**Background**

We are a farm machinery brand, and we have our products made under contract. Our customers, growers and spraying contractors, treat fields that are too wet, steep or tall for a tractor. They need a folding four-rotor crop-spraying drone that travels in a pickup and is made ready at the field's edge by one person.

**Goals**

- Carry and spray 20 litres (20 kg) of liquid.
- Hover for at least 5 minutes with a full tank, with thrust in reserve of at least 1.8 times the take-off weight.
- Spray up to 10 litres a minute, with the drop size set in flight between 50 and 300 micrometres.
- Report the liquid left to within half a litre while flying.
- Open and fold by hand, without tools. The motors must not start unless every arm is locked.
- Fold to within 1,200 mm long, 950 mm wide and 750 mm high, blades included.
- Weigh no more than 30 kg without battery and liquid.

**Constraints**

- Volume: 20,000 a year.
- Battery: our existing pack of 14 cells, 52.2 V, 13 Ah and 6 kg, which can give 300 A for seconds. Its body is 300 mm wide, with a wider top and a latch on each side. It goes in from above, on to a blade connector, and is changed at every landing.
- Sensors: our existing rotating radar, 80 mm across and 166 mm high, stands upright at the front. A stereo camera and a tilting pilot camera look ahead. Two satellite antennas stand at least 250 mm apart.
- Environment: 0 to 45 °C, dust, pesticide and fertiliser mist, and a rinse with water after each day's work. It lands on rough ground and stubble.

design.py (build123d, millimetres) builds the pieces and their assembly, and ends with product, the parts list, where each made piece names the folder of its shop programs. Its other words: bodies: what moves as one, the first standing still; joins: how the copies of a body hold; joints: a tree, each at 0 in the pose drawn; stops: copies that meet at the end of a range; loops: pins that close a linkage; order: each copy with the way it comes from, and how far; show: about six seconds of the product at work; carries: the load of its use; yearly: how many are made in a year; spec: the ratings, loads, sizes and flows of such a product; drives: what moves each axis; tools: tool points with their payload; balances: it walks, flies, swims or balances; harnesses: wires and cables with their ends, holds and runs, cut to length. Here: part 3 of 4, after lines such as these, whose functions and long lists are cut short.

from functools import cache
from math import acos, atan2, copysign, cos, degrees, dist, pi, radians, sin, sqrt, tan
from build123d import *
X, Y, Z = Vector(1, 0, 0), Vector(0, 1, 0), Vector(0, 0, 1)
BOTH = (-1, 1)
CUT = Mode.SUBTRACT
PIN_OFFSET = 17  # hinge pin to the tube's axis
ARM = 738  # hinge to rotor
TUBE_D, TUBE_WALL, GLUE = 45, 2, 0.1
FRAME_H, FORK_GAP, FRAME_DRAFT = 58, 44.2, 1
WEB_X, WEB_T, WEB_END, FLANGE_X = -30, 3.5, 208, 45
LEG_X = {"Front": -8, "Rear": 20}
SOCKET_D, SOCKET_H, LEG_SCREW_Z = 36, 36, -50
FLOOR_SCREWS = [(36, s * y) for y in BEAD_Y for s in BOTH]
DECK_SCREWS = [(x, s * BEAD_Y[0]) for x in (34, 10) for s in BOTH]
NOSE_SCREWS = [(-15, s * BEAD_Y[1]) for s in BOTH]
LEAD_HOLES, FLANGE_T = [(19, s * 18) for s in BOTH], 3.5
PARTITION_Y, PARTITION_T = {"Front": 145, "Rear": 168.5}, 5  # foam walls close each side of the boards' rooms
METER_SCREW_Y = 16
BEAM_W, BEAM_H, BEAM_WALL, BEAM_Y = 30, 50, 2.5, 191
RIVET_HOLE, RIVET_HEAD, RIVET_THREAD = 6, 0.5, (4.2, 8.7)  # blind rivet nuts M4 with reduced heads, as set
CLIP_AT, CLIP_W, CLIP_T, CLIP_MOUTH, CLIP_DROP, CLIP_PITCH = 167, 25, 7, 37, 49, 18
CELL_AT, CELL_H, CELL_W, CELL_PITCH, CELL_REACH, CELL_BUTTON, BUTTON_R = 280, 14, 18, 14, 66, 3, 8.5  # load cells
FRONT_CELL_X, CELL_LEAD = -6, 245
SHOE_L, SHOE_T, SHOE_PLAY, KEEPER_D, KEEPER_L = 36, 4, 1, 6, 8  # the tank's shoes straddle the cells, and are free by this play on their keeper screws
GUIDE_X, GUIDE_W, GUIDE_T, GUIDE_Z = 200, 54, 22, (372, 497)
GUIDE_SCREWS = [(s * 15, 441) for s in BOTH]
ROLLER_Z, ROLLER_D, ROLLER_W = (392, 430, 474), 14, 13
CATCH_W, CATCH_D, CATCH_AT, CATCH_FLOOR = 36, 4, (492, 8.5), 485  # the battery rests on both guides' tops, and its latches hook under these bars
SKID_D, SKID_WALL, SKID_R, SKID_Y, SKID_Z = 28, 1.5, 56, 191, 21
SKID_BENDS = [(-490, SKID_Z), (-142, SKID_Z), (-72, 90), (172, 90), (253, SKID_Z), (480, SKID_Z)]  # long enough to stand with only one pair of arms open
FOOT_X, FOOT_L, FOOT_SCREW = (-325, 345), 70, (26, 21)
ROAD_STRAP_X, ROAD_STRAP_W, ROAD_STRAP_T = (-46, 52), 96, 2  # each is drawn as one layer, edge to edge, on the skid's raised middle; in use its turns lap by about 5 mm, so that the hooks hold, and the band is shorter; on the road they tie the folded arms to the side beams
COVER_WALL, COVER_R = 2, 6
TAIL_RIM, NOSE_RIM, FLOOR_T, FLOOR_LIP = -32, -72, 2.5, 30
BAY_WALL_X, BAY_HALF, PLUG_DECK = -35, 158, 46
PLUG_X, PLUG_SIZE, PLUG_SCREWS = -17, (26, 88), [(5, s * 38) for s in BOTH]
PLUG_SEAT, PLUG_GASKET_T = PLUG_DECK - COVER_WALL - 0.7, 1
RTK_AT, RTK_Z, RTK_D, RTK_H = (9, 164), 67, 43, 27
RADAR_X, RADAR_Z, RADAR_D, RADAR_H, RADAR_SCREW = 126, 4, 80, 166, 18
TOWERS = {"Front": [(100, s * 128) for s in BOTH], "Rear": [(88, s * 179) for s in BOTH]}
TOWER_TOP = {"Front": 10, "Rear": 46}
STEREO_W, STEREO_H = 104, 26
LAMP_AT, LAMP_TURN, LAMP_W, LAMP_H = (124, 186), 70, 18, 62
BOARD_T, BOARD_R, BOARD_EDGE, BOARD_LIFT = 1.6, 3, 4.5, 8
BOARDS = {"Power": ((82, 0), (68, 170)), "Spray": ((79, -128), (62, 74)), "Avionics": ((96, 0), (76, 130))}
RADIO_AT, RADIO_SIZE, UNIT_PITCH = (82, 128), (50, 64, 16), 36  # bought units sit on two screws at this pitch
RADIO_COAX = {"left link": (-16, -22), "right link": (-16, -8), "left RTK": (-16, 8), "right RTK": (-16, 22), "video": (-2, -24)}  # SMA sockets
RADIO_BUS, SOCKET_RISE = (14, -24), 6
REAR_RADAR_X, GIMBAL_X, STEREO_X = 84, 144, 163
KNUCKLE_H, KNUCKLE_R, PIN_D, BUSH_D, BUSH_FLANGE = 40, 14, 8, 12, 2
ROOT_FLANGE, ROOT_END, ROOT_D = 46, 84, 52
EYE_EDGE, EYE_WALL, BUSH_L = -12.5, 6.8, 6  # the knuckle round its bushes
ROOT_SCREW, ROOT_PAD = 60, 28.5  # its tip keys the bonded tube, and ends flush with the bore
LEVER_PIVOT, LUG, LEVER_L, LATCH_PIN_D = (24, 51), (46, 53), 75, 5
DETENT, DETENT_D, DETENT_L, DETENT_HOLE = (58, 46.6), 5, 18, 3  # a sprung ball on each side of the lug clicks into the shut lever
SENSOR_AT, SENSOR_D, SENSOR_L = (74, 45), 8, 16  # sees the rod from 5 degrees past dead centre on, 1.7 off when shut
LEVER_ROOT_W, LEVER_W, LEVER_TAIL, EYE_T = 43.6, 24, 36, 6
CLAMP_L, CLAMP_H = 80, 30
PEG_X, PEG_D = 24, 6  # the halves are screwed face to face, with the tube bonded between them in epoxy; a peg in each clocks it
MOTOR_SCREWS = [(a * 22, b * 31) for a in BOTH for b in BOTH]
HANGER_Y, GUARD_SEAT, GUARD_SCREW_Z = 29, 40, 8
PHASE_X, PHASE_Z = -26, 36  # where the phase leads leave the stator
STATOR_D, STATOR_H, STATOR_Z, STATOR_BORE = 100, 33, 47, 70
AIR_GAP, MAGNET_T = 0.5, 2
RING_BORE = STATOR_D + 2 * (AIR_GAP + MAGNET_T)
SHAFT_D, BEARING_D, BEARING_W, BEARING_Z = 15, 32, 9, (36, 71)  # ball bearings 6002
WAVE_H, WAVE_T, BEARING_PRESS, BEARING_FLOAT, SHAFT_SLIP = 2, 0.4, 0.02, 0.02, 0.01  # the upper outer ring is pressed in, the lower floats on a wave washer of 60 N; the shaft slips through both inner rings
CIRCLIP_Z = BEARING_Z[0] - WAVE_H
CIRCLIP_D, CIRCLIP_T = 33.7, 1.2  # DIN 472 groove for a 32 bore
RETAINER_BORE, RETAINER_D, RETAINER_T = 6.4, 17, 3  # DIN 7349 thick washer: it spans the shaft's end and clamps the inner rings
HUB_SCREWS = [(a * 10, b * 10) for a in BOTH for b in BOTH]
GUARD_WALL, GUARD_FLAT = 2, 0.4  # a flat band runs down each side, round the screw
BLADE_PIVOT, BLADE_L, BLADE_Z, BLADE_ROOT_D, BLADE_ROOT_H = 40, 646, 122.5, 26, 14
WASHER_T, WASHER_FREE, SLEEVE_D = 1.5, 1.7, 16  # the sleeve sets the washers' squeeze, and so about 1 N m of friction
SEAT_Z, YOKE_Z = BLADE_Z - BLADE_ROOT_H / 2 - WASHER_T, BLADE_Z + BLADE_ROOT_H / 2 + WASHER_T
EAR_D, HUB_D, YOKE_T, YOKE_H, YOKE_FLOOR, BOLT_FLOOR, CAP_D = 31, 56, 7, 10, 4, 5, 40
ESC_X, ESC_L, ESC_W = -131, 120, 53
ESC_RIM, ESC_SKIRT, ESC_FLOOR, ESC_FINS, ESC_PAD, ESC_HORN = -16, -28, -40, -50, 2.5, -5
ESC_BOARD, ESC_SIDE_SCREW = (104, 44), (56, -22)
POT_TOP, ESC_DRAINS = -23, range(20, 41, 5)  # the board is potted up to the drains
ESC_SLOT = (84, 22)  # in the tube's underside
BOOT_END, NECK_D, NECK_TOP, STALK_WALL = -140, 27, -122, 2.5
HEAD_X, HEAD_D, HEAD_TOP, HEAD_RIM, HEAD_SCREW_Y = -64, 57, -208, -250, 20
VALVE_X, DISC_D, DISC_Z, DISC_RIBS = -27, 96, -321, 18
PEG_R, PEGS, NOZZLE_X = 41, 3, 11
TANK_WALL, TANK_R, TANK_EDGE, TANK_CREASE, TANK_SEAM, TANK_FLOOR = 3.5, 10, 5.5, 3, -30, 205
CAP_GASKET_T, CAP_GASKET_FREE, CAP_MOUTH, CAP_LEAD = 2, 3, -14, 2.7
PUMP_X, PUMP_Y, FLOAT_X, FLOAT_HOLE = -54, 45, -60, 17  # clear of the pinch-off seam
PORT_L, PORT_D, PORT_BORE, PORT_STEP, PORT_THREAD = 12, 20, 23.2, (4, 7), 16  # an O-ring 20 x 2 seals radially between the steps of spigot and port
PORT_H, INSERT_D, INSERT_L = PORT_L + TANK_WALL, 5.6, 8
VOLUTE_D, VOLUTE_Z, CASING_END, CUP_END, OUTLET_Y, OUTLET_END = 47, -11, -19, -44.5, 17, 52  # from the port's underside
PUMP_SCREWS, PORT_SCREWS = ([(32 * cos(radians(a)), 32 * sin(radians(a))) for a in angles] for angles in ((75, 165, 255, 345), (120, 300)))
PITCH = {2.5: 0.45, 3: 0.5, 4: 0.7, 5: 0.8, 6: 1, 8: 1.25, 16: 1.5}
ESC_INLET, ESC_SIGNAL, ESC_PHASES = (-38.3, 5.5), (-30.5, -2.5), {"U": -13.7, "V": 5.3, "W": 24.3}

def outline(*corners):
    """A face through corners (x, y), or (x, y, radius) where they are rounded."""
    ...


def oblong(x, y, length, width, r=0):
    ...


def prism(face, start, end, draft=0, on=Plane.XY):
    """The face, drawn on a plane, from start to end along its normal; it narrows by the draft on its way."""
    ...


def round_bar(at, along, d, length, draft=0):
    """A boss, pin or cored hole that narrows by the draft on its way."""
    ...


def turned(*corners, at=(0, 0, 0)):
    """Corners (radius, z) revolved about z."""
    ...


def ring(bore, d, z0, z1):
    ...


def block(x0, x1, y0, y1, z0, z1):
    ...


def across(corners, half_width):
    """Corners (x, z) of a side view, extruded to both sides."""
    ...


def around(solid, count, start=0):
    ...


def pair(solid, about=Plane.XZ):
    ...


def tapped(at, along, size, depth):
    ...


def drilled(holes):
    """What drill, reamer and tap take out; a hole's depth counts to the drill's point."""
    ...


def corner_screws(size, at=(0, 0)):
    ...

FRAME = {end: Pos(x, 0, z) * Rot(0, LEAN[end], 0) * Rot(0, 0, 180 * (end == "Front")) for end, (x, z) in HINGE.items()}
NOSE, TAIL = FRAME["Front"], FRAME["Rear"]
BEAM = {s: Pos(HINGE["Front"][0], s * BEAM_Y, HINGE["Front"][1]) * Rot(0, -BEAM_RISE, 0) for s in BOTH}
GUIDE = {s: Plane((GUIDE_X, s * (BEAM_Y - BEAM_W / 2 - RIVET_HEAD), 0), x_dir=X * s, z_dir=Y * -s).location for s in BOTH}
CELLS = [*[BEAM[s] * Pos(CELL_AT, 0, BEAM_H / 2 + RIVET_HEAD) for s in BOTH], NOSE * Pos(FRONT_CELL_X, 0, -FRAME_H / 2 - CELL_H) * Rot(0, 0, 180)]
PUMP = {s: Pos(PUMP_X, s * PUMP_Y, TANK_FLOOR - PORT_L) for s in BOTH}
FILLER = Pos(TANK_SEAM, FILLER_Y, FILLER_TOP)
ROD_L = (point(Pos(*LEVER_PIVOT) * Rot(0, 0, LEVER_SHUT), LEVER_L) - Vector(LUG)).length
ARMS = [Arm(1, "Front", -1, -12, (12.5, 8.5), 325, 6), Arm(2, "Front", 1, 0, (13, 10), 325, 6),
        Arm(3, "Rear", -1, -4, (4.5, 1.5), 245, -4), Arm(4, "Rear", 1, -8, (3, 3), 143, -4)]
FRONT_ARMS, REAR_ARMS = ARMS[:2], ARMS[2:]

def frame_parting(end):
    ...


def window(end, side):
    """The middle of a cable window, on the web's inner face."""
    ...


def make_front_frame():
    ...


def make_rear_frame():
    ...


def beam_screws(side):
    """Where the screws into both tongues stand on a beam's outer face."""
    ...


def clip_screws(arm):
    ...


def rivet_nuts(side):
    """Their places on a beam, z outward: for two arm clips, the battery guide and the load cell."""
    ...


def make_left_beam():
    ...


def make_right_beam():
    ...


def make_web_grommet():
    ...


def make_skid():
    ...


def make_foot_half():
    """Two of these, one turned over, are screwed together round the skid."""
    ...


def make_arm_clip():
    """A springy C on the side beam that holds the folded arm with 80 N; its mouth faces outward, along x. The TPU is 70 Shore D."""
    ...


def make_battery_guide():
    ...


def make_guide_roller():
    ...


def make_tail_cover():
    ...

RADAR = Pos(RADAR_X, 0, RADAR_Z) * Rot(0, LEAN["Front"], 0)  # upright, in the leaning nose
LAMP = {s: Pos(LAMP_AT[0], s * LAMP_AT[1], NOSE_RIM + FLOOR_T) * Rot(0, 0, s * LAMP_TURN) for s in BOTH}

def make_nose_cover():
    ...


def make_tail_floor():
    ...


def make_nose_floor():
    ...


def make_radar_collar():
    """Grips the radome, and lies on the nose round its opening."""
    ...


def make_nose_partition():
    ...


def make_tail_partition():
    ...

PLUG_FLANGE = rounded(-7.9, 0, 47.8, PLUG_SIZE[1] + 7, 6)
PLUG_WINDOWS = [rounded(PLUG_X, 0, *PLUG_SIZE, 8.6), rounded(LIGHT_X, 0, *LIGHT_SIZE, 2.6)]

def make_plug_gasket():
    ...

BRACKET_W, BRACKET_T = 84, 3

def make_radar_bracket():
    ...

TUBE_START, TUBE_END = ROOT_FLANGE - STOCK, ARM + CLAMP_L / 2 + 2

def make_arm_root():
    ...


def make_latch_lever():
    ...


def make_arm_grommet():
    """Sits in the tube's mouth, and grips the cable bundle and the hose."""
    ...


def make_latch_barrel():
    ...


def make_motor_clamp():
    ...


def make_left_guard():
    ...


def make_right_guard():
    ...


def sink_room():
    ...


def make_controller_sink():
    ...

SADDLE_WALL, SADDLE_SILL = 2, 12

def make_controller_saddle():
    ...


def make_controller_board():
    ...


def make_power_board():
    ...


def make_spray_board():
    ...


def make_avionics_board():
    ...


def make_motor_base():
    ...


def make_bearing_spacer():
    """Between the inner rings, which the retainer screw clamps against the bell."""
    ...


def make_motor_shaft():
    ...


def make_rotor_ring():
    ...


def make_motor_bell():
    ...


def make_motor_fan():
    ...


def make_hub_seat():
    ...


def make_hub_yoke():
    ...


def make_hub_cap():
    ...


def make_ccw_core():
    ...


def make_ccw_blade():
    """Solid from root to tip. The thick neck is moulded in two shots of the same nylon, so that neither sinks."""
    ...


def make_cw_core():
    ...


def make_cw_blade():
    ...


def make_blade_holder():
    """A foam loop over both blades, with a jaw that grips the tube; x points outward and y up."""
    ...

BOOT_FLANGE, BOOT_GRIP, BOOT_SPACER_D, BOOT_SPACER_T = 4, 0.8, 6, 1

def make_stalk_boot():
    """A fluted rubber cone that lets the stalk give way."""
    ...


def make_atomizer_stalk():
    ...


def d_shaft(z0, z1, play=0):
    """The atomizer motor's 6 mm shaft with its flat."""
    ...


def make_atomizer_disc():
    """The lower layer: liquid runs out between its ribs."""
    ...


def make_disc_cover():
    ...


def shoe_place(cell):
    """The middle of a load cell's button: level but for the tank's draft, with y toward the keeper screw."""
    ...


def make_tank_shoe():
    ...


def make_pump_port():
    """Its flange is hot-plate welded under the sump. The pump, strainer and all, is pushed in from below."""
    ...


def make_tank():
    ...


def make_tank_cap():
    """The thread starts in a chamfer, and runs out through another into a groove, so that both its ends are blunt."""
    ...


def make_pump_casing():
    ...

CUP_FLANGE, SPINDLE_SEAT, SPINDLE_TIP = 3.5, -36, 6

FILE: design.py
def make_pump_cup():
    """Closes the casing, and parts the wet magnet from the dry one. The groove takes an O-ring 49 x 1.5."""
    z, under = CASING_END, CASING_END - CUP_FLANGE
    with BuildPart() as cup:
        add(turned((0, CUP_END), (13.8, CUP_END, 2), (14.1, under, 0.5), (36.8, under), (37, z), (26.3, z), (26.3, z - 1.15), (24.2, z - 1.15), (24.2, z), (12.5, z), (12.2, CUP_END + 2, 0.5),
                   (4, CUP_END + 2), (3.9, SPINDLE_SEAT), (1.15, SPINDLE_SEAT), (1.15, CUP_END + 1.5), (0, CUP_END + 1.5)))
        add([round_bar((x, y, under), Z, d, CUP_FLANGE) for places, d in ((PUMP_SCREWS, 3.4), (PORT_SCREWS, 4.5)) for x, y in places], mode=CUT)
    return cup.part


IMPELLER_Z, MAGNET_END = CASING_END + 1, SPINDLE_SEAT + 2
IMPELLER_END, IMPELLER_BORE = SPINDLE_SEAT + 0.2, 7


def make_pump_impeller():
    """Moulded round its bush and through its ring magnet. It turns clockwise from above, and its vanes trail."""
    z = IMPELLER_Z
    with BuildPart() as impeller:
        add(turned((IMPELLER_BORE / 2, IMPELLER_END), (6, IMPELLER_END), (6, MAGNET_END), (4.5, MAGNET_END), (4.5, z), (21, z), (20.9, z + 2), (IMPELLER_BORE / 2, z + 2)))
        add(around(prism(oblong(13, -4, 13, 1.6, 0.5), z + 2, z + 12, 1), 6))
    return impeller.part


# ---------------------------------------------------------------- bought parts

HEADS = {"ISO7380": {3: (5.7, 1.65, 2), 4: (7.6, 2.2, 2.5), 5: (9.5, 2.75, 3), 6: (10.5, 3.3, 4), 8: (14, 4.4, 5)}, "ISO4762": {6: (10, 6, 5)}, "TAPPING": {2.9: (5.5, 2.4, 2)}}  # across, high, key
# The machine screws come with a locking patch on their threads
SCREWS = {"Beam screw": "ISO7380 M6x10", "Leg screw": "ISO7380 M5x45", "Foot screw": "TAPPING 2.9x13", "Clip screw": "ISO7380 M4x16", "Guide screw": "ISO7380 M4x12", "Cell screw": "ISO7380 M4x25",
          "Floor screw": "ISO7380 M4x10", "Deck screw": "ISO7380 M4x10", "Nose screw": "ISO7380 M4x10", "Tail screw": "ISO7380 M3x8", "Tower screw": "TAPPING 2.9x13", "Board screw": "TAPPING 2.9x9.5",
          "Nose unit screw": "ISO7380 M3x8", "Tail unit screw": "ISO7380 M3x8", "Radar screw": "ISO7380 M4x10", "Meter screw": "ISO7380 M4x10", "Port screw": "ISO7380 M4x35", "Root screw": "ISO7380 M5x8",
          "Motor screw": "ISO4762 M6x70", "Guard screw": "ISO7380 M4x10", "Hanger screw": "ISO7380 M4x12", "Saddle screw": "ISO7380 M3x8", "Controller screw": "ISO7380 M3x6",
          "Retainer screw": "ISO7380 M6x12", "Hub screw": "ISO7380 M5x45", "Blade bolt": "ISO7380 M8x30", "Atomizer screw": "ISO7380 M3x8", "Disc screw": "ISO7380 M3x8", "Pump screw": "ISO7380 M3x16"}


def socket(key, z0, z1):
    return prism(outline(*[(key / sqrt(3) * cos(k * pi / 3), key / sqrt(3) * sin(k * pi / 3)) for k in range(6)]), z0, z1)


@cache
def make_screw(name):
    standard, size = SCREWS[name].split()
    d, length = map(float, size.lstrip("M").split("x"))
    head, high, key = HEADS[standard][d]
    tip = (0.3, 0.8 * d) if standard == "TAPPING" else (0.39 * d, 0.11 * d)
    crown = [(head / 2, high, 0.6)] if standard == "ISO4762" else [(head / 2, 0.2 * high), (0.38 * head, 0.75 * high, high), (0.7 * key, high)]
    with BuildPart() as screw:
        add(turned((0, -length), (tip[0], -length), (d / 2, tip[1] - length), (d / 2, 0), (head / 2, 0), *crown, (0, high)))
        add(socket(key, 0.4 * high, high), mode=CUT)
    return screw.part


def make_ring(bore, d, length):
    with BuildPart() as part:
        add(ring(bore, d, 0, length))
    return part.part


def make_nut(d, key, high):
    with BuildPart() as nut:
        add(socket(key, 0, high))
        Cylinder(d / 2, 3 * high, mode=CUT)
    return nut.part


def make_spring_pin(d, length):
    """As fitted; free, it is 5 to 10% thicker than its hole."""
    with BuildPart() as pin:
        add(round_bar((0, 0, 0), Z, d, length))
        chamfer(pin.edges().filter_by(GeomType.CIRCLE), d / 10)
        add(round_bar((0, 0, 0), Z, d / 2, length), mode=CUT)
    return pin.part


def unit(solids, holes=(), hollows=()):
    """A bought unit's outside, with its tapped holes."""
    with BuildPart() as part:
        add(solids)
        if holes or hollows:
            add([*drilled(holes), *hollows], mode=CUT)
    return part.part


PIN_L = FRAME_H - 3


def make_hinge_pin():
    return unit([turned((0, -PIN_L - 10), (3, -PIN_L - 10), (3, -PIN_L), (3.97, -PIN_L), (3.97, 0), (6.5, 0), (6.5, 4, 0.8), (0, 4))], hollows=[socket(4, 1, 4)])


def make_hinge_bush():
    return unit([ring(PIN_D, BUSH_D, -BUSH_L, 0), ring(PIN_D, 16, 0, BUSH_FLANGE)])


def make_rivet_nut():
    """As set, with its collar behind the beam's wall."""
    r, wall, (neck, end) = RIVET_HOLE / 2, BEAM_WALL, RIVET_THREAD
    return unit([turned((2.35, RIVET_HEAD), (3.45, RIVET_HEAD), (3.45, 0), (r, 0), (r, -wall), (4, -wall), (4, -wall - 1), (r, -wall - 1), (r, -end), (2, -end), (2, -neck), (2.35, -neck))])


def make_grommet(hole, panel):
    r = hole / 2
    return unit([turned((r - 2, 2), (r + 2, 2), (r + 2, 0), (r, 0), (r, -panel), (r + 2, -panel), (r + 2, -panel - 2), (r - 2, -panel - 2))])


def make_latch_rod():
    hexagons = [socket(8, *span).rotate(Axis.Z, 30).rotate(Axis.Y, 90) for span in ((19, 35), (35.3, 38))]  # the turnbuckle's body and its lock nut
    return unit([round_bar((0, 0, -EYE_T / 2), Z, 10.5, EYE_T), round_bar((0, 0, 0), X, 5, ROD_L + 4.2), *hexagons], hollows=[round_bar((0, 0, -5), Z, LATCH_PIN_D + 0.08, 10)])


def make_arm_tube():
    """Drilled alike on both sides, so that it serves a left or a right arm."""
    ways = [prism(oblong(ARM + ESC_X, 0, *ESC_SLOT, 10), 0, -30), round_bar((ARM + PHASE_X, 0, 0), Z, 22, 30), prism(oblong(ARM - 4, 0, 36, 24, 11), 0, -30)]
    ways += [round_bar((x, -30, 0), Y, d, 60) for x, d in ((ROOT_SCREW, 5.1), (SENSOR_AT[0], SENSOR_D + 0.5))] + [round_bar((ARM + PEG_X, 0, -30), Z, PEG_D + 0.1, 60)]
    return unit([ring(TUBE_D - 2 * TUBE_WALL, TUBE_D, TUBE_START, TUBE_END).rotate(Axis.Y, 90)], hollows=ways)


def make_tube_plug():
    r, bore = TUBE_D / 2, TUBE_D / 2 - TUBE_WALL
    return unit([turned((0, 0), (bore - 1.5, 0), (bore - 1.5, -11), (bore - 0.5, -11), (bore + 0.04, -9), (bore + 0.04, 0), (r, 0), (r, 3, 1.5), (0, 3))])


def make_strap(tail=0):
    r = TUBE_D / 2
    return unit([ring(TUBE_D, TUBE_D + 4, -10, 10).rotate(Axis.Y, 90), *([block(-10, 10, -r - 2, -r - 0.5, 0, -tail)] if tail else [])])


def make_boot_spacer():
    return unit([ring(4.2, BOOT_SPACER_D, 0, BOOT_FLANGE), ring(4.2, 12, -BOOT_SPACER_T, 0)])


def make_circlip():
    return unit([ring(28, CIRCLIP_D - 0.05, 0, CIRCLIP_T)], hollows=[block(0, CIRCLIP_D, -4, 4, 0, CIRCLIP_T)])

def make_wave_washer():
    swing = (WAVE_H + 0.3 - WAVE_T) / 2
    rims = [Edge.make_spline([Vector(r, 0, swing * cos(radians(3 * a)) - WAVE_T / 2).rotate(Axis.Z, a) for a in range(0, 360, 15)], periodic=True, parameters=list(range(25))) for r in (13.3, 15.7)]
    return unit([Solid.extrude(Face.make_surface_from_curves(*rims), Z * WAVE_T)])


def make_stator():
    """36 teeth on a yoke, their end windings, and the sleeve that takes the three leads down through the base."""
    top, r = STATOR_Z + STATOR_H, STATOR_BORE / 2
    slots = around(block(STATOR_D / 2 - 1.5, STATOR_D, -1, 1, STATOR_Z, top), 36)
    leads = [block(-r - 4, PHASE_X + 3, -8.2, 8.2, top + 0.5, top + 3.5), block(PHASE_X - 3, PHASE_X + 3, -8.2, 8.2, PHASE_Z, top + 1)]
    return unit([ring(STATOR_BORE, STATOR_D, STATOR_Z, top), ring(STATOR_BORE + 6, STATOR_D - 4, STATOR_Z - 3, top + 4), *leads], hollows=slots)


def make_magnets():
    bore, top = STATOR_D + 2 * AIR_GAP, STATOR_Z + STATOR_H
    return unit([ring(bore, RING_BORE - 0.06, STATOR_Z, top)], hollows=around(block(bore / 2 - 1, bore / 2 + 1.2, -0.4, 0.4, STATOR_Z, top), 42))


def make_potting():
    top = ESC_FLOOR + ESC_PAD + BOARD_T
    leads = [*[(ESC_INLET[0], s * ESC_INLET[1]) for s in BOTH], *[(x, 0) for x in ESC_PHASES.values()]]
    hollows = [*[round_bar((*at, top), Z, 6, 20) for at in leads], *[round_bar((*at, top), Z, 5.8, 1.7) for at in corner_screws(ESC_BOARD)], prism(oblong(*ESC_SIGNAL, 5.5, 8.5), top, POT_TOP)]
    return unit([sink_room() & block(-ESC_L, ESC_L, -ESC_W, ESC_W, top, POT_TOP)], hollows=hollows)


def make_thermal_pad():
    return unit([block(-43, 31, -21, 21, 0, ESC_PAD + 0.5)])  # before the board squeezes it


def make_link_antenna():
    top = -CLAMP_H
    holes = [round_bar((0, s * HANGER_Y, top), -Z, 4.4, 5) for s in BOTH]
    return unit([prism(oblong(0, 0, 24, 2 * HANGER_Y + 12, 6), top, top - BOOT_FLANGE), turned((0, top), (9, top), (8, -60), (4.6, -75), (4.2, -148, 3), (0, -148))], hollows=holes)


ATOMIZER_END = DISC_Z + 12
UNIT_HOLES = {  # tapped holes of the bought units
    "Atomizer motor": [tapped((0, s * HEAD_SCREW_Y, HEAD_RIM), -Z, 3, 7) for s in BOTH],
    "Atomizer shaft": [tapped((0, 0, DISC_Z + 2), Z, 3, 7)],
    "Pump motor": [tapped((x, y, CASING_END - CUP_FLANGE), -Z, 3, 5) for x, y in PUMP_SCREWS],
    "Battery connector": [tapped((x, y, PLUG_SEAT), -Z, 3, 7) for x, y in PLUG_SCREWS],
    "Radar": [tapped((a * RADAR_SCREW, b * RADAR_SCREW, 0), Z, 4, 8) for a in BOTH for b in BOTH],
    "Flow meter": [tapped((WEB_X + WEB_T, s * METER_SCREW_Y, frame_parting("Rear")), X, 4, 8) for s in BOTH],
    "Lamp": [tapped((x, 0, 0), Z, 3, 7) for x in (-9, -19)],
    "Load cell": [tapped((CELL_REACH, -CELL_W / 2, CELL_H + CELL_BUTTON - BUTTON_R), Y, 5, CELL_W)],
    **{name: [tapped((0, s * UNIT_PITCH / 2, 0), Z, 3, 7) for s in BOTH] for name in ("Radio module", "Rear radar", "Stereo camera", "Camera gimbal")},
}


def make_atomizer_motor():
    valve = VALVE_X - HEAD_X
    case = turned((3.1, HEAD_RIM - 20), (3.1, ATOMIZER_END), (20, ATOMIZER_END), (26, ATOMIZER_END + 8, 2), (26, -291), (25.3, -290), (26, -289), (26, HEAD_RIM), (0, HEAD_RIM), (0, HEAD_RIM - 20))
    nut = turned((0, -285), (6, -285, 2), (6, -274), (8.5, -273), (8.5, -259), (5.5, -258), (5.5, HEAD_RIM - 1), (0, HEAD_RIM - 1), at=(valve, 0, 0))
    mouth = (NOZZLE_X, 0, DISC_Z + 7)  # the nozzle reaches into the eye of the disc
    heads = around(round_bar((25, 0, -296), X, 4, 1.8), 4, 45)  # the end cap's screws
    return unit([case, nut, *heads, round_bar((20, 0, -279), X, 9, valve - 20), round_bar(mouth, Z, 8, 5)], UNIT_HOLES["Atomizer motor"], [round_bar(mouth, Z, 6, 12)])


def make_atomizer_shaft():
    return unit([d_shaft(DISC_Z + 2, ATOMIZER_END), round_bar((0, 0, ATOMIZER_END), Z, 6, HEAD_RIM - 20.1 - ATOMIZER_END)], UNIT_HOLES["Atomizer shaft"])


COUPLING_END, PUMP_END, PUMP_FLANGE = CUP_END - 4, -96, 4


def make_pump_motor():
    z = CASING_END - CUP_FLANGE
    case = turned((0, PUMP_END), (22, PUMP_END, 3), (22, z - PUMP_FLANGE), (36.5, z - PUMP_FLANGE), (36.5, z), (20, z), (20, COUPLING_END - 1), (3.05, COUPLING_END - 1), (3.05, -80), (0, -80))
    return unit([case], UNIT_HOLES["Pump motor"], [round_bar((x, y, z), -Z, 4.5, PUMP_FLANGE) for x, y in PORT_SCREWS])


def make_pump_rotor():
    z = CASING_END - CUP_FLANGE - 1
    return unit([turned((0, -79.9), (3, -79.9), (3, COUPLING_END), (19, COUPLING_END), (19, z), (14.7, z), (14.7, CUP_END - 1), (0, CUP_END - 1))])


def make_pump_spindle():
    tip, top = SPINDLE_SEAT - SPINDLE_TIP, IMPELLER_Z + 5.2
    return unit([turned((0, tip), (1.45, tip), (1.45, SPINDLE_SEAT), (2, SPINDLE_SEAT), (2, top), (3.5, top), (3.5, top + 2), (0, top + 2))], hollows=[socket(2, top + 0.5, top + 2)])


def make_impeller_magnet():
    return unit([ring(9, 23, MAGNET_END, IMPELLER_Z)])


def make_impeller_bush():
    """Runs wet on the spindle, and its flange takes the impeller's thrust on the spindle's head."""
    bore, flange = 4.05, IMPELLER_Z + 2
    return unit([ring(bore, IMPELLER_BORE, IMPELLER_END, flange), ring(bore, 9, flange, flange + 3)])


def make_strainer():
    """Slim enough to come out through the port; its top is a hexagon of 13."""
    r = PORT_D / 2 - 0.3
    return unit([turned((PORT_THREAD / 2, 0), (r, 0), (r, 44, 1), (0, 44), (0, 42), (8, 42), (8, 2), (6, 2), (6, -10), (PORT_THREAD / 2, -10)), socket(13, 44, 49)], hollows=around(block(7, 20, -1.5, 1.5, 2.5, 41), 10))


def make_level_switch():
    """Pushed in from outside; its nut swells the rubber sleeve in the hole and behind it."""
    r, wall = FLOAT_HOLE / 2 + 0.04, TANK_WALL
    stem = turned((0, -14), (4, -14), (4, -2.5), (11, -2.5), (11, 0), (r, 0), (r, wall + 2), (3.5, wall + 2), (3.5, 10), (7.8, 10, 2), (7.8, 30, 2), (3.5, 30), (3.5, 40), (0, 40))
    return unit([stem, socket(14, -8, -2.5)])


def make_vent():
    """Its umbrella lies under the cap's roof, so that it lets air in and keeps liquid from coming out."""
    under, over = CAP_GASKET_T + 1, CAP_GASKET_T + 3.5
    return unit([turned((0, under - 2), (4, under - 2), (11, under - 0.4), (11, under + 0.1), (10, under + 0.1), (4, under - 1), (4, over), (4.6, over), (3.8, over + 2.5, 1), (0, over + 2.5))])


def make_load_cell():
    half, middle = CELL_W / 2, CELL_H + CELL_BUTTON - BUTTON_R
    holes = [round_bar((k * CELL_PITCH, 0, 0), Z, 4.4, CELL_H) for k in (0, 1)]
    button = Solid.make_sphere(BUTTON_R, Plane((CELL_REACH, 0, middle)), angle1=25)
    return unit([block(-7, CELL_PITCH + 7, -half, half, 0, CELL_H), block(0, CELL_REACH + 8, -half, half, 2, CELL_H - 1), button], UNIT_HOLES["Load cell"],
                [*holes, prism(oblong(42, 7.5, 26, 7, 3), -10, 10, on=Plane.XZ)])


def make_keeper_screw():
    r = KEEPER_D / 2
    return unit([turned((0, -9.5), (2.5, -9.5), (2.5, 0), (r, 0), (r, KEEPER_L), (5, KEEPER_L), (5, KEEPER_L + 4.5, 0.6), (0, KEEPER_L + 4.5))], hollows=[socket(3, KEEPER_L + 2, KEEPER_L + 5)])


def make_latch_sensor():
    return unit([round_bar((0, 0, 0), Z, SENSOR_D, SENSOR_L)])


def make_latch_plunger():
    body, ball = DETENT_L / 2 - 1.2, 2
    return unit([round_bar((0, 0, -body), Z, DETENT_D + 0.04, 2 * body), *[Solid.make_sphere(ball, Plane((0, 0, s * (DETENT_L / 2 - ball)))) for s in BOTH]])


METER_SIZE = (38, 60, 34)


def make_flow_meter():
    back, (length, width, high) = WEB_X + WEB_T, METER_SIZE
    return unit([prism(oblong(0, 0, width, high, 4), back, back + length, on=Plane.YZ)], UNIT_HOLES["Flow meter"])


def make_battery_connector():
    """A row of blades between two guide pins, on a foot that also carries the status light."""
    deck, top = FRAME_H / 2, PLUG_DECK + 1
    solids = [*[prism(outline(*corners), deck, top) for corners in PLUG_WINDOWS], prism(outline(*PLUG_FLANGE), deck, PLUG_SEAT), *pair(block(10, 41, 28, 42, deck, deck + 3))]
    solids += [rib for y in (28, 39.5) for rib in pair(block(10, 41, y, y + 2.5, deck, deck + 10))]
    solids += [block(PLUG_X - 6, PLUG_X + 6, y - 0.7, y + 0.7, top, top + 9) for y in range(-24, 25, 6)]
    solids += [turned((0, top), (3.5, top), (3.5, top + 10), (1.5, top + 15), (0, top + 15), at=(PLUG_X, s * 33, 0)) for s in BOTH]
    return unit(solids, UNIT_HOLES["Battery connector"], [round_bar((x, y, deck), Z, 4.4, 4) for x, y in DECK_SCREWS[:2]])


RTK_STUD = 10


def make_rtk_antenna():
    return unit([turned((0, -RTK_STUD), (6, -RTK_STUD), (6, 0), (RTK_D / 2, 0), (RTK_D / 2 - 2, RTK_H, 3), (0, RTK_H))])


def make_radar():
    """The radome on its base, with a drain."""
    r = RADAR_D / 2
    room = turned((0, 25), (4.05, 25), (4.05, 45), (r - 3, 45), (r - 4, RADAR_H - 2), (0, RADAR_H - 2))
    return unit([turned((0, 0), (r, 0), (r, 40), (r - 1.5, RADAR_H, 3), (0, RADAR_H))], UNIT_HOLES["Radar"], [room, round_bar((32, 0, 0), Z, 2, 46)])


def make_radar_scanner():
    return unit([round_bar((0, 0, 25.1), Z, 8, 25), block(-4, 4, -30, 30, 48, RADAR_H - 8)])


def make_radio_module():
    high = RADIO_SIZE[2]
    sockets = [*[round_bar((*at, high), Z, 6.3, SOCKET_RISE) for at in RADIO_COAX.values()], prism(oblong(*RADIO_BUS, 10, 5), high, high + SOCKET_RISE)]
    return unit([prism(oblong(0, 0, *RADIO_SIZE[:2], 4), 0, high), *sockets], UNIT_HOLES["Radio module"])


def make_rear_radar():
    return unit([prism(oblong(0, 0, 62, 96, 10), 0, 24, 8)], UNIT_HOLES["Rear radar"])


def make_stereo_camera():
    return unit([prism(oblong(3, 0, 22, STEREO_W, 3), 0, STEREO_H), *pair(round_bar((14, 38, 13), X, 16, 3))], UNIT_HOLES["Stereo camera"])


def make_lamp():
    return unit([across([(-26, 0), (0, 0), (-2.7, LAMP_H), (-26, LAMP_H)], LAMP_W / 2)], UNIT_HOLES["Lamp"])


CAMERA_DROP = 32


def make_camera_gimbal():
    return unit([block(-14, 14, -24, 24, 0, 11), *pair(block(-11, 11, 15.2, 24, 0, CAMERA_DROP)), *pair(round_bar((0, 15.2, CAMERA_DROP), Y, 22, 8.8))], UNIT_HOLES["Camera gimbal"], [round_bar((0, -21, CAMERA_DROP), Y, 6.1, 42)])


def make_pilot_camera():
    return unit([round_bar((0, -15, CAMERA_DROP), Y, 28, 30), round_bar((0, -20.9, CAMERA_DROP), Y, 6, 41.8), round_bar((0, 0, CAMERA_DROP), X, 16, 18)])


# ---------------------------------------------------------------- assembly

OVER = Rot(180, 0, 0)
TAIL_DECK, NOSE_DECK = TAIL * Pos(0, 0, -FRAME_H / 2), NOSE * Pos(0, 0, NOSE_RIM + FLOOR_T)  # the floors' upper faces
BOARD = {name: (NOSE_DECK if name == "Avionics" else TAIL_DECK) * Pos(*at, BOARD_LIFT) for name, (at, _) in BOARDS.items()}
RADIO, REAR_RADAR = TAIL_DECK * Pos(*RADIO_AT), TAIL_DECK * Pos(REAR_RADAR_X, 0, -FLOOR_T) * OVER
STEREO, GIMBAL = NOSE_DECK * Pos(STEREO_X, 0), NOSE_DECK * Pos(GIMBAL_X, 0, -FLOOR_T) * OVER
RTK = [TAIL * Pos(RTK_AT[0], s * RTK_AT[1], RTK_Z) for s in BOTH]
FEET = [Pos(x, s * SKID_Y, SKID_Z) * turn for s in BOTH for x in FOOT_X for turn in (Pos(), OVER)]
ROLLERS = [GUIDE[s] * Pos(0, z, GUIDE_T - 5.5) * Rot(0, 90, 0) for s in BOTH for z in ROLLER_Z]
HEADS_AT = [arm.motor * Pos(HEAD_X, 0, 0) for arm in REAR_ARMS]
SENSORS = [arm.root * Plane((*SENSOR_AT, 0), x_dir=X, z_dir=-Y).location for arm in ARMS]
SHOES, LEVEL = [shoe_place(cell) for cell in CELLS], Pos(FLOAT_X, 0, TANK_FLOOR)


def facing(x, y, z, out):
    return Plane((x, y, z), z_dir=out).location


def copies(piece, places):
    return [place * piece for place in places]


def screws(name, places):
    return copies(make_screw(name), places)


if __name__ == "__main__":
    motors, rotors, escs, pumps = [a.motor for a in ARMS], [a.rotor for a in ARMS], [a.esc for a in ARMS], list(PUMP.values())
    bolts = [bolt for a in ARMS for bolt in a.bolts]
    hangers = [at * Pos(0, s * HANGER_Y, -CLAMP_H - BOOT_FLANGE) for at in motors for s in BOTH]
    legs = [FRAME[end] * facing(LEG_X[end], t * (SKID_Y + SOCKET_D / 2), LEG_SCREW_Z, Y * t) for s in BOTH for end, t in (("Front", -s), ("Rear", s))]
    assembly = Compound(children=[
        NOSE * make_front_frame(),  # Front frame-1
        TAIL * make_rear_frame(),  # Rear frame-1
        BEAM[-1] * make_left_beam(),  # Left beam-1
        BEAM[1] * make_right_beam(),  # Right beam-1
        *copies(make_rivet_nut(), [BEAM[s] * at for s in BOTH for at in rivet_nuts(s)]),  # Rivet nut
        *copies(make_grommet(12, BEAM_WALL), [BEAM[s] * Pos(CELL_LEAD, 0, BEAM_H / 2) for s in BOTH]),  # Beam grommet
        *copies(make_grommet(18, FLANGE_T), [at * Pos(*LEAD_HOLES[k], -FRAME_H / 2) * OVER for at, k in ((NOSE, 0), (TAIL, 0), (TAIL, 1))]),  # Flange grommet
        *screws("Beam screw", [BEAM[s] * facing(*at, Y * s) for s in BOTH for at in beam_screws(s)]),  # Beam screw
        *copies(make_skid(), [Pos(0, s * SKID_Y, 0) for s in BOTH]),  # Skid
        *screws("Leg screw", legs),  # Leg screw
        *copies(make_nut(5, 8, 6.2), [at * Pos(0, 0, -SOCKET_D) * OVER for at in legs]),  # Leg nut
        *copies(make_foot_half(), FEET),  # Foot half
        *screws("Foot screw", [foot * Pos(s * FOOT_SCREW[0], -FOOT_SCREW[1], 7) for foot in FEET for s in BOTH]),  # Foot screw
        *copies(make_arm_clip(), [a.clip for a in ARMS]),  # Arm clip
        *screws("Clip screw", [at * Pos(0, 0, CLIP_T) for a in ARMS for at in clip_screws(a)]),  # Clip screw
        *copies(make_battery_guide(), GUIDE.values()),  # Battery guide
        *copies(make_guide_roller(), ROLLERS),  # Guide roller
        *copies(make_spring_pin(3, 50), [at * Pos(0, 0, -25) for at in ROLLERS]),  # Roller pin
        *copies(make_spring_pin(CATCH_D, 50), [at * facing(-25, *CATCH_AT, X) for at in GUIDE.values()]),  # Catch pin
        *screws("Guide screw", [at * Pos(x, z, 2.5) for at in GUIDE.values() for x, z in GUIDE_SCREWS]),  # Guide screw
        *copies(make_load_cell(), CELLS),  # Load cell
        *screws("Cell screw", [cell * Pos(k * CELL_PITCH, 0, 0) * head for cell, head in zip(CELLS, (Pos(0, 0, CELL_H), Pos(0, 0, CELL_H), OVER)) for k in (0, 1)]),  # Cell screw
        *copies(make_web_grommet(), [FRAME[a.end] * window(a.end, -a.hand) for a in ARMS]),  # Web grommet
        *copies(make_nose_partition(), [NOSE * Plane.XZ.offset(s * PARTITION_Y["Front"] - PARTITION_T / 2).location for s in BOTH]),  # Nose partition
        *copies(make_tail_partition(), [TAIL * Plane.XZ.offset(s * PARTITION_Y["Rear"] - PARTITION_T / 2).location for s in BOTH]),  # Tail partition
        NOSE * make_nose_floor(),  # Nose floor-1
        TAIL * make_tail_floor(),  # Tail floor-1
        *screws("Floor screw", [at * Pos(x, y, -FRAME_H / 2 - FLOOR_T) * OVER for at in (NOSE, TAIL) for x, y in FLOOR_SCREWS]),  # Floor screw
        BOARD["Power"] * make_power_board(),  # Power board-1
        BOARD["Spray"] * make_spray_board(),  # Spray board-1
        BOARD["Avionics"] * make_avionics_board(),  # Avionics board-1
        *screws("Board screw", [BOARD[name] * Pos(*at, BOARD_T) for name in BOARDS for at in corner_screws(BOARDS[name][1])]),  # Board screw
        RADIO * make_radio_module(),  # Radio module-1
        REAR_RADAR * make_rear_radar(),  # Rear radar-1
        *screws("Tail unit screw", [at * Pos(0, s * UNIT_PITCH / 2, -FLOOR_T) * OVER for at in (RADIO, REAR_RADAR) for s in BOTH]),  # Tail unit screw
        STEREO * make_stereo_camera(),  # Stereo camera-1
        GIMBAL * make_camera_gimbal(),  # Camera gimbal-1
        GIMBAL * make_pilot_camera(),  # Pilot camera-1
        *copies(make_lamp(), [NOSE * at for at in LAMP.values()]),  # Lamp
        *screws("Nose unit screw", [at * Pos(*h["at"]) * Pos(0, 0, -FLOOR_T) * OVER for name, at in (("Camera gimbal", GIMBAL), ("Stereo camera", STEREO), ("Lamp", NOSE * LAMP[-1]), ("Lamp", NOSE * LAMP[1])) for h in UNIT_HOLES[name]]),  # Nose unit screw
        NOSE * make_radar_bracket(),  # Radar bracket-1
        NOSE * RADAR * make_radar(),  # Radar-1
        NOSE * RADAR * make_radar_scanner(),  # Radar scanner-1
        *screws("Radar screw", [NOSE * RADAR * Pos(*h["at"]) * Pos(0, 0, -BRACKET_T) * OVER for h in UNIT_HOLES["Radar"]]),  # Radar screw
        TAIL * make_battery_connector(),  # Battery connector-1
        TAIL * Pos(0, 0, PLUG_SEAT) * make_plug_gasket(),  # Plug gasket-1
        *screws("Deck screw", [at * Pos(x, y, FRAME_H / 2 + BRACKET_T) for at, count in ((NOSE, 4), (TAIL, 2)) for x, y in DECK_SCREWS[:count]]),  # Deck screw
        TAIL * make_flow_meter(),  # Flow meter-1
        *screws("Meter screw", [TAIL * facing(WEB_X, s * METER_SCREW_Y, frame_parting("Rear"), -X) for s in BOTH]),  # Meter screw
        NOSE * make_nose_cover(),  # Nose cover-1
        NOSE * make_radar_collar(),  # Radar collar-1
        TAIL * make_tail_cover(),  # Tail cover-1
        *copies(make_rtk_antenna(), RTK),  # RTK antenna
        *copies(make_nut(12, 18, 6), [at * Pos(0, 0, -COVER_WALL) * OVER for at in RTK]),  # Antenna nut
        *screws("Nose screw", [NOSE * Pos(x, y, FRAME_H / 2 + COVER_WALL) for x, y in NOSE_SCREWS]),  # Nose screw
        *screws("Tail screw", [TAIL * Pos(x, y, PLUG_DECK) for x, y in PLUG_SCREWS]),  # Tail screw
        *screws("Tower screw", [FRAME[end] * Pos(x, y, TOWER_TOP[end] - FLOOR_T) * OVER for end in FRAME for x, y in TOWERS[end]]),  # Tower screw
        *copies(make_arm_root(), [a.root for a in ARMS]),  # Arm root
        *copies(make_hinge_bush(), [a.pin * turn * Pos(0, 0, KNUCKLE_H / 2) for a in ARMS for turn in (Pos(), OVER)]),  # Hinge bush
        *copies(make_hinge_pin(), [a.pin * Pos(0, 0, PIN_L - FRAME_H / 2) for a in ARMS]),  # Hinge pin
        *copies(make_nut(6, 10, 7), [a.pin * Pos(0, 0, -FRAME_H / 2) * OVER for a in ARMS]),  # Hinge nut
        *copies(make_latch_lever(), [a.lever for a in ARMS]),  # Latch lever
        *copies(make_spring_pin(LATCH_PIN_D, 60), [a.lever * Pos(0, 0, -30) for a in ARMS]),  # Lever pin
        *copies(make_latch_rod(), [a.rod for a in ARMS]),  # Latch rod
        *copies(make_latch_barrel(), [a.rod * Pos(ROD_L, 0, 0) for a in ARMS]),  # Latch barrel
        *copies(make_spring_pin(LATCH_PIN_D, 14), [a.rod * Pos(0, 0, -7) for a in ARMS]),  # Lug pin
        *copies(make_latch_plunger(), [a.root * Pos(*DETENT) for a in ARMS]),  # Latch plunger
        *copies(make_latch_sensor(), SENSORS),  # Latch sensor
        *copies(make_arm_tube(), [a.tube for a in ARMS]),  # Arm tube
        *copies(make_arm_grommet(), [a.grommet for a in ARMS]),  # Arm grommet
        *copies(make_tube_plug(), [a.tube * facing(TUBE_END, 0, 0, X) for a in ARMS]),  # Tube plug
        *screws("Root screw", [a.root * facing(ROOT_SCREW, PIN_OFFSET - ROOT_PAD, 0, -Y) for a in ARMS]),  # Root screw
        *copies(make_strap(), [a.tube * Pos(ROOT_END + 11, 0, 0) for a in REAR_ARMS]),  # Strap
        ARMS[1].esc * Pos(-ESC_L / 2 - 12, 0, 0) * make_strap(65),  # Long strap-1
        *copies(make_ring(SKID_D, SKID_D + 2 * ROAD_STRAP_T, ROAD_STRAP_W), [facing(x, s * SKID_Y, SKID_BENDS[2][1], X) for s in BOTH for x in ROAD_STRAP_X]),  # Road strap
        *copies(make_controller_sink(), escs),  # Controller sink
        *copies(make_thermal_pad(), [at * Pos(0, 0, ESC_FLOOR) for at in escs]),  # Thermal pad
        *copies(make_controller_board(), [at * Pos(0, 0, ESC_FLOOR + ESC_PAD) for at in escs]),  # Controller board
        *screws("Controller screw", [at * Pos(x, y, ESC_FLOOR + ESC_PAD + BOARD_T) for at in escs for x, y in corner_screws(ESC_BOARD)]),  # Controller screw
        *copies(make_potting(), escs),  # Controller potting
        *copies(make_controller_saddle(), escs),  # Controller saddle
        *screws("Saddle screw", [at * facing(a * ESC_SIDE_SCREW[0], b * (ESC_W / 2 + SADDLE_WALL - 0.1), ESC_SIDE_SCREW[1], Y * b) for at in escs for b in BOTH for a in BOTH]),  # Saddle screw
        *copies(make_motor_clamp(), [at * turn for at in motors for turn in (Pos(), OVER)]),  # Motor clamp
        *screws("Motor screw", [at * OVER * Pos(x, y, CLAMP_H) for at in motors for x, y in MOTOR_SCREWS]),  # Motor screw
        *copies(make_left_guard(), motors),  # Left guard
        *copies(make_right_guard(), motors),  # Right guard
        *screws("Guard screw", [at * facing(0, s * (GUARD_SEAT + GUARD_WALL), GUARD_SCREW_Z, Y * s) for at in motors for s in BOTH]),  # Guard screw
        *copies(make_motor_base(), motors),  # Motor base
        *copies(make_stator(), motors),  # Motor stator
        *copies(make_ring(20.6, BEARING_D, BEARING_W), [at * Pos(0, 0, z) for at in motors for z in BEARING_Z]),  # Bearing outer ring
        *copies(make_ring(SHAFT_D, 20.4, BEARING_W), [at * Pos(0, 0, z) for at in motors for z in BEARING_Z]),  # Bearing inner ring
        *copies(make_bearing_spacer(), motors),  # Bearing spacer
        *copies(make_wave_washer(), [at * Pos(0, 0, CIRCLIP_Z + WAVE_H / 2) for at in motors]),  # Wave washer
        *copies(make_circlip(), [at * Pos(0, 0, CIRCLIP_Z - CIRCLIP_T) for at in motors]),  # Circlip
        *copies(make_motor_shaft(), rotors),  # Motor shaft
        *copies(make_ring(RETAINER_BORE, RETAINER_D, RETAINER_T), [at * Pos(0, 0, BEARING_Z[0] - RETAINER_T) for at in rotors]),  # Retainer washer
        *screws("Retainer screw", [at * Pos(0, 0, BEARING_Z[0] - RETAINER_T) * OVER for at in rotors]),  # Retainer screw
        *copies(make_motor_bell(), rotors),  # Motor bell
        *copies(make_rotor_ring(), rotors),  # Rotor ring
        *copies(make_magnets(), rotors),  # Rotor magnets
        *copies(make_motor_fan(), rotors),  # Motor fan
        *copies(make_hub_seat(), rotors),  # Hub seat
        *copies(make_hub_yoke(), rotors),  # Hub yoke
        *screws("Hub screw", [at * Pos(x, y, YOKE_Z + YOKE_FLOOR) for at in rotors for x, y in HUB_SCREWS]),  # Hub screw
        *copies(make_hub_cap(), rotors),  # Hub cap
        *copies(make_ring(8.2, SLEEVE_D, YOKE_Z - SEAT_Z), [at * Pos(0, 0, SEAT_Z) for at in bolts]),  # Pivot sleeve
        *copies(make_ring(SLEEVE_D + 0.2, BLADE_ROOT_D, WASHER_FREE), [at * Pos(0, 0, z) for at in bolts for z in (SEAT_Z, YOKE_Z - WASHER_FREE)]),  # Friction washer
        *screws("Blade bolt", [at * Pos(0, 0, YOKE_Z + BOLT_FLOOR) for at in bolts]),  # Blade bolt
        *copies(make_ccw_blade(), [at for a in ARMS if a.hand > 0 for at in a.blades]),  # CCW propeller blade
        *copies(make_cw_blade(), [at for a in ARMS if a.hand < 0 for at in a.blades]),  # CW propeller blade
        *copies(make_ccw_core(), [at for a in ARMS if a.hand > 0 for at in a.blades]),  # CCW blade core
        *copies(make_cw_core(), [at for a in ARMS if a.hand < 0 for at in a.blades]),  # CW blade core
        *copies(make_blade_holder(), [a.holder for a in ARMS]),  # Blade holder
        *copies(make_link_antenna(), motors[:2]),  # Link antenna
        *copies(make_stalk_boot(), motors[2:]),  # Stalk boot
        *copies(make_boot_spacer(), hangers[4:]),  # Boot spacer
        *screws("Hanger screw", [at * OVER for at in hangers[:4]] + [at * OVER * Pos(0, 0, BOOT_SPACER_T) for at in hangers[4:]]),  # Hanger screw
        *copies(make_ring(33.4, 34.8, 7), [at * Pos(0, 0, BOOT_END + 4) for at in motors[2:]]),  # Ear clamp
        *copies(make_atomizer_stalk(), motors[2:]),  # Atomizer stalk
        *copies(make_atomizer_motor(), HEADS_AT),  # Atomizer motor
        *copies(make_atomizer_shaft(), HEADS_AT),  # Atomizer shaft
        *screws("Atomizer screw", [at * Pos(0, s * HEAD_SCREW_Y, HEAD_RIM + STALK_WALL) for at in HEADS_AT for s in BOTH]),  # Atomizer screw
        *copies(make_atomizer_disc(), [at * Pos(0, 0, DISC_Z) for at in HEADS_AT]),  # Atomizer disc
        *copies(make_disc_cover(), [at * Pos(0, 0, DISC_Z) for at in HEADS_AT]),  # Disc cover
        *screws("Disc screw", [at * Pos(0, 0, DISC_Z) * OVER for at in HEADS_AT]),  # Disc screw
        make_tank(),  # Tank-1
        FILLER * make_tank_cap(),  # Tank cap-1
        FILLER * Pos(0, 0, CAP_GASKET_T - CAP_GASKET_FREE) * make_ring(96, 107, CAP_GASKET_FREE),  # Cap gasket-1
        FILLER * make_vent(),  # Vent valve-1
        *copies(make_tank_shoe(), SHOES),  # Tank shoe
        *copies(make_keeper_screw(), [at * facing(0, CELL_W / 2, 0, Y) for at in SHOES]),  # Keeper screw
        LEVEL * make_level_switch(),  # Level switch-1
        *copies(make_pump_port(), pumps),  # Pump port
        *copies(make_ring(4, INSERT_D, INSERT_L), [at * Pos(x, y) for at in pumps for x, y in PORT_SCREWS]),  # Port insert
        *screws("Port screw", [at * Pos(x, y, CASING_END - CUP_FLANGE - PUMP_FLANGE) * OVER for at in pumps for x, y in PORT_SCREWS]),  # Port screw
        *copies(make_strainer(), [at * Pos(0, 0, PORT_H) for at in pumps]),  # Strainer
        *copies(Torus(PORT_D / 2 + 1, 1), [at * Pos(0, 0, sum(PORT_STEP) / 2) for at in pumps]),  # Port seal
        *copies(make_pump_casing(), pumps),  # Pump casing

        *copies(make_pump_cup(), pumps),  # Pump cup
        *copies(Torus(25.25, 0.75), [at * Pos(0, 0, CASING_END - 0.57) for at in pumps]),  # Pump O-ring
        *copies(make_pump_spindle(), pumps),  # Pump spindle
        *copies(make_pump_impeller(), pumps),  # Pump impeller
        *copies(make_impeller_magnet(), pumps),  # Impeller magnet
        *copies(make_impeller_bush(), pumps),  # Impeller bush
        *copies(make_pump_motor(), pumps),  # Pump motor
        *copies(make_pump_rotor(), pumps),  # Pump rotor
        *screws("Pump screw", [at * Pos(x, y, VOLUTE_Z + 1) for at in pumps for x, y in PUMP_SCREWS]),  # Pump screw
    ])


# ---------------------------------------------------------------- product

def made(folder, material, finish, **more):
    return {"folder": folder, "material": material, "finish": finish, **more}


def bought(name, material, finish, grams, **more):
    return {"bought": name, "material": material, "finish": finish, "grams": grams, **more}


def thread(male, d, pitch, start, end):
    return {"male": male, "d": d, "pitch": pitch, "from": start, "to": end}


CAST, NYLON, BLACK, SHELL = "aluminium A380", "PA6-GF30", "#2a2b2f paint", "#9096a0 plastic"
MOTOR = "frameless outrunner motor 100 x 33, 36 slots 42 poles, 48 rpm/V, 52 V 4000 W, 12 N m, sensorless"
PUMP_MOTOR = "brushless pump motor 52 V 80 W 0.1 N m, IP67, with driver, Hall encoder and outer magnet ring"
ATOMIZER = "brushless atomizer motor 52 V 120 W 0.15 N m, stator 41 x 14, IP67, with driver, Hall encoder and anti-drip valve"
SCANNER = "rotating 24 GHz radar 12 V 12 W with motor and encoder"
CAMERA = "pilot camera on a tilt servo with encoder, 12 V 3 W"
PIECES = {
    "Front frame": made("front_frame", CAST, BLACK), "Rear frame": made("rear_frame", CAST, BLACK),
    "Left beam": made("left_beam", "aluminium 6061-T6", "#1c1d21 paint"), "Right beam": made("right_beam", "aluminium 6061-T6", "#1c1d21 paint"),
    "Skid": made("skid", "aluminium 6061-T6", "#45484f paint"), "Foot half": made("foot_half", "TPU", "#48484a rubber"),
    "Arm clip": made("arm_clip", "TPU", "#3c3d42 plastic"), "Battery guide": made("battery_guide", NYLON, "black plastic"), "Guide roller": made("guide_roller", "acetal (POM)", "grey plastic"),
    "Nose floor": made("nose_floor", "ASA", SHELL), "Tail floor": made("tail_floor", "ASA", SHELL), "Nose cover": made("nose_cover", "ASA", SHELL), "Tail cover": made("tail_cover", "ASA", SHELL),
    **{f"{name} board": made(f"{name.lower()}_board", "FR4", "green") for name in (*BOARDS, "Controller")},
    "Radar bracket": made("radar_bracket", "aluminium 6063-T6", "anodised aluminium"),
    "Arm root": made("arm_root", CAST, BLACK), "Latch lever": made("latch_lever", CAST, BLACK), "Latch barrel": made("latch_barrel", "stainless steel 304", "stainless steel"),
    "Controller sink": made("controller_sink", CAST, "#46474a paint"), "Controller saddle": made("controller_saddle", NYLON, "#46474a plastic"),
    "Motor clamp": made("motor_clamp", CAST, BLACK), "Left guard": made("left_guard", "PP", "#37383c plastic"), "Right guard": made("right_guard", "PP", "#37383c plastic"),
    "Motor base": made("motor_base", CAST, BLACK), "Bearing spacer": made("bearing_spacer", "aluminium 6061-T6", "aluminium"), "Motor shaft": made("motor_shaft", "stainless steel 420", "stainless steel"),
    "Motor bell": made("motor_bell", CAST, BLACK), "Rotor ring": made("rotor_ring", "mild steel S235", "#17181c paint"), "Motor fan": made("motor_fan", CAST, "#4b4f58 paint"),
    "Hub seat": made("hub_seat", "aluminium 7075-T6", "#1c1d21 paint"), "Hub yoke": made("hub_yoke", "aluminium 7075-T6", "#1c1d21 paint"),
    **{name: made(name.lower().replace(" ", "_"), "rubber EPDM", "black rubber") for name in ("Hub cap", "Web grommet", "Arm grommet", "Radar collar")},
    **{name: made(name.lower().replace(" ", "_"), "foam", "black foam") for name in ("Nose partition", "Tail partition", "Plug gasket")},  # closed-cell EPDM
    "CCW propeller blade": made("ccw_blade", NYLON, "#41454f plastic"), "CW propeller blade": made("cw_blade", NYLON, "#41454f plastic"),
    "CCW blade core": made("ccw_core", NYLON, "#41454f plastic"), "CW blade core": made("cw_core", NYLON, "#41454f plastic"),
    "Blade holder": made("blade_holder", "foam", "#5c5a5b foam"),
    "Stalk boot": made("stalk_boot", "rubber EPDM", "black rubber"), "Atomizer stalk": made("atomizer_stalk", NYLON, "#2c2f35 plastic"),
    "Atomizer disc": made("atomizer_disc", "PBT-GF30", "#b5736f plastic"), "Disc cover": made("disc_cover", "PBT-GF30", "#b5736f plastic"),
    "Tank": made("tank", "HDPE", "#d9c5a5 plastic"),  # blown from an even parison, which thins at a few corners; production programs it thicker there
    "Tank cap": made("tank_cap", "PP", "black plastic"), "Tank shoe": made("tank_shoe", "HDPE", "#d9c5a5 plastic"), "Pump port": made("pump_port", "HDPE", "#d9c5a5 plastic"),
    "Pump casing": made("pump_casing", "PP-GF30", "black plastic"),
    "Pump cup": made("pump_cup", "PP-GF30", "black plastic"), "Pump impeller": made("pump_impeller", "PP-GF30", "white plastic"),
    **{name: {"bought": spec, "finish": "stainless steel"} for name, spec in SCREWS.items()},
    **{name: bought(f"coiled spring pin ISO 8748 {size}", "stainless steel 420", "stainless steel", grams)
       for name, size, grams in (("Roller pin", "3 x 50", 2), ("Catch pin", "4 x 50", 3.6), ("Lever pin", "5 x 60", 6.8), ("Lug pin", "5 x 14", 1.6))},
    "Rivet nut": bought("blind rivet nut M4, reduced head, sheet 0.5-3, steel", "zinc steel", "zinc steel", 1.1, set=True, threads=[thread(False, 4, 0.7, *[(0, 0, -z) for z in RIVET_THREAD])]),
    "Beam grommet": bought("rubber grommet for a 12 mm hole, 12 x 8, 2.5 mm panel", "rubber EPDM", "black rubber", 1, flexible=True),
    "Flange grommet": bought("rubber grommet for an 18 mm hole, 18 x 14, 3.5 mm panel", "rubber EPDM", "black rubber", 1.5, flexible=True),
    "Boot spacer": bought("flanged spacer 4.2 x 6 x 4, flange 12 x 1", "stainless steel 304", "stainless steel", 1.2),
    "Leg nut": {"bought": "ISO7040 M5"}, "Hinge nut": {"bought": "ISO7040 M6"}, "Antenna nut": {"bought": "ISO4035 M12x1"},
    "Bearing outer ring": {"bought": "BEARING 6002"}, "Bearing inner ring": {"bought": "BEARING 6002"}, "Pump O-ring": {"bought": "ORING 49x1.5", "material": "rubber FKM"},
    "Port seal": {"bought": "ORING 20x2", "material": "rubber FKM"},
    "Hinge pin": bought("shoulder screw 8 x 55, M6, low head, hardened", "stainless steel 17-4PH", "stainless steel", 28, threads=[thread(True, 6, 1, (0, 0, -PIN_L), (0, 0, -PIN_L - 10))]),
    "Hinge bush": bought("solid flanged bush 8 x 12 x 8, flange 16 x 2, CuAl10Ni5Fe4", "bronze", "bronze", 5.2),
    "Latch rod": bought("turnbuckle M5 x 57, eye and stud, with lock nut, A2-70", "stainless steel 304", "stainless steel", 16, threads=[thread(True, 5, 0.8, (ROD_L - 14, 0, 0), (ROD_L + 4.2, 0, 0))]),
    "Arm tube": bought("carbon fibre tube 45 x 41 x 735, roll-wrapped with an outer glass ply, cut and drilled", "carbon fibre", "#1e222b plastic", 300),
    "Tube plug": bought("ribbed end plug for tube 45 x 2", "LDPE", "black plastic", 6),
    "Strap": bought("hook-and-loop strap 20 wide", "fabric", "#a3c26b fabric", 4), "Long strap": bought("hook-and-loop strap 20 wide, long", "fabric", "#8a6540 fabric", 5),
    "Road strap": bought("hook-and-loop strap 20 x 450", "fabric", "#a3c26b fabric", 12),
    "Thermal pad": bought("self-adhesive thermal pad 74 x 42 x 3, 5 W/mK", "silicone", "grey rubber", 20),
    "Controller potting": bought("two-part silicone potting compound, 0.6 W/mK, 55 mL", "silicone", "black rubber", 70),
    "Motor stator": bought(MOTOR, "electrical steel and copper", "copper", 760), "Rotor magnets": bought(MOTOR, "NdFeB", "nickel", 150),
    "Circlip": bought("internal circlip DIN472 32 x 1.2", "stainless spring steel 301", "stainless steel", 2, flexible=True),
    "Wave washer": bought("wave spring washer for bearing 6002, 26.6 x 31.4 x 0.4, 3 high when free", "stainless spring steel 301", "stainless steel", 0.7, flexible=True),
    "Retainer washer": bought("thick washer DIN7349 M6, 17 x 3, 200 HV", "stainless steel 304", "stainless steel", 4.6),
    "Pivot sleeve": bought("spacer sleeve 8.2 x 16 x 17", "stainless steel 304", "stainless steel", 20),
    "Friction washer": bought("PTFE-faced rubber friction washer 16.2 x 26 x 1.7", "rubber EPDM", "#d8d2bf plastic", 0.8),
    "Ear clamp": bought("stepless ear clamp 36 x 7", "stainless steel 304", "blackened steel", 4),
    "Link antenna": bought("2.4 and 5.8 GHz flange antenna", "TPU", "black plastic", 25),
    "Atomizer motor": bought(ATOMIZER, "aluminium", "#1f2125 paint", 300), "Atomizer shaft": bought(ATOMIZER, "stainless steel 316", "stainless steel", 10),
    "Pump motor": bought(PUMP_MOTOR, "aluminium", "black paint", 210), "Pump rotor": bought(PUMP_MOTOR, "steel", "steel", 80),
    "Pump spindle": bought("ground shoulder screw 4 x 23.2, thread-forming tip 2.9 x 6", "stainless steel 316", "stainless steel", 3.2,
                           threads=[thread(True, 2.9, -1.06, (0, 0, SPINDLE_SEAT), (0, 0, SPINDLE_SEAT - SPINDLE_TIP))]),
    "Impeller magnet": bought("neodymium ring magnet 23 x 9 x 16, 4 poles, sealed in PP", "NdFeB", "dark grey plastic", 38),
    "Impeller bush": bought("flanged pump bush 4 x 7 x 22.8, flange 9 x 3, resin-impregnated carbon graphite", "graphite", "black", 1.2),
    "Strainer": bought("suction strainer M16 x 1.5, 50 mesh", "PP", "blue plastic", 5, threads=[thread(True, PORT_THREAD, PITCH[PORT_THREAD], (0, 0, 0), (0, 0, -10))]),
    "Cap gasket": bought("closed-cell sealing ring 96 x 107 x 3", "EPDM foam", "black rubber", 2),
    "Vent valve": bought("push-in umbrella valve 22 mm, stem 8, opens at 3 mbar", "silicone", "#77736c rubber", 1),
    "Level switch": bought("float level switch, fitted from outside, expanding seal for a 17 mm hole", "PP", "white plastic", 12),
    "Port insert": bought("heat-set threaded insert M4 x 8", "stainless steel 304", "stainless steel", 0.9, threads=[thread(False, 4, 0.7, (0, 0, 0), (0, 0, INSERT_L))]),
    "Keeper screw": bought("shoulder screw 6 x 8, M5", "stainless steel 304", "stainless steel", 5.5, threads=[thread(True, 5, 0.8, (0, 0, 0), (0, 0, -9.5))]),
    "Load cell": bought("beam load cell 50 kg, IP67", "aluminium", "aluminium", 45),
    "Latch sensor": bought("inductive proximity switch 8 x 16, flush, 3 mm on all metals, NPN, 12 V, IP67", "stainless steel 304", "stainless steel", 5),
    "Latch plunger": bought("double-ended ball spring plunger 5 x 18, 12 N", "stainless steel 304", "stainless steel", 1.8),
    "Flow meter": bought("two-channel electromagnetic flow meter 12 V, 0.2 to 6 L/min each, hose nuts for 12 x 8", "PPS", "black plastic", 160),
    "Battery connector": bought("blade battery connector 60 V 300 A with status light", "PBT and copper", "#6b6046 plastic", 150),
    "RTK antenna": bought("RTK GNSS dome antenna, M12 x 1 stud", "ASA", "#8d8f92 plastic", 45, threads=[thread(True, 12, 1, (0, 0, 0), (0, 0, -RTK_STUD))]),
    "Radar": bought(SCANNER, "ASA", "#8d98a4 plastic", 380), "Radar scanner": bought(SCANNER, "FR4", "green", 110),
    "Rear radar": bought("down and rear radar 12 V 4 W", "ASA", "black plastic", 130),
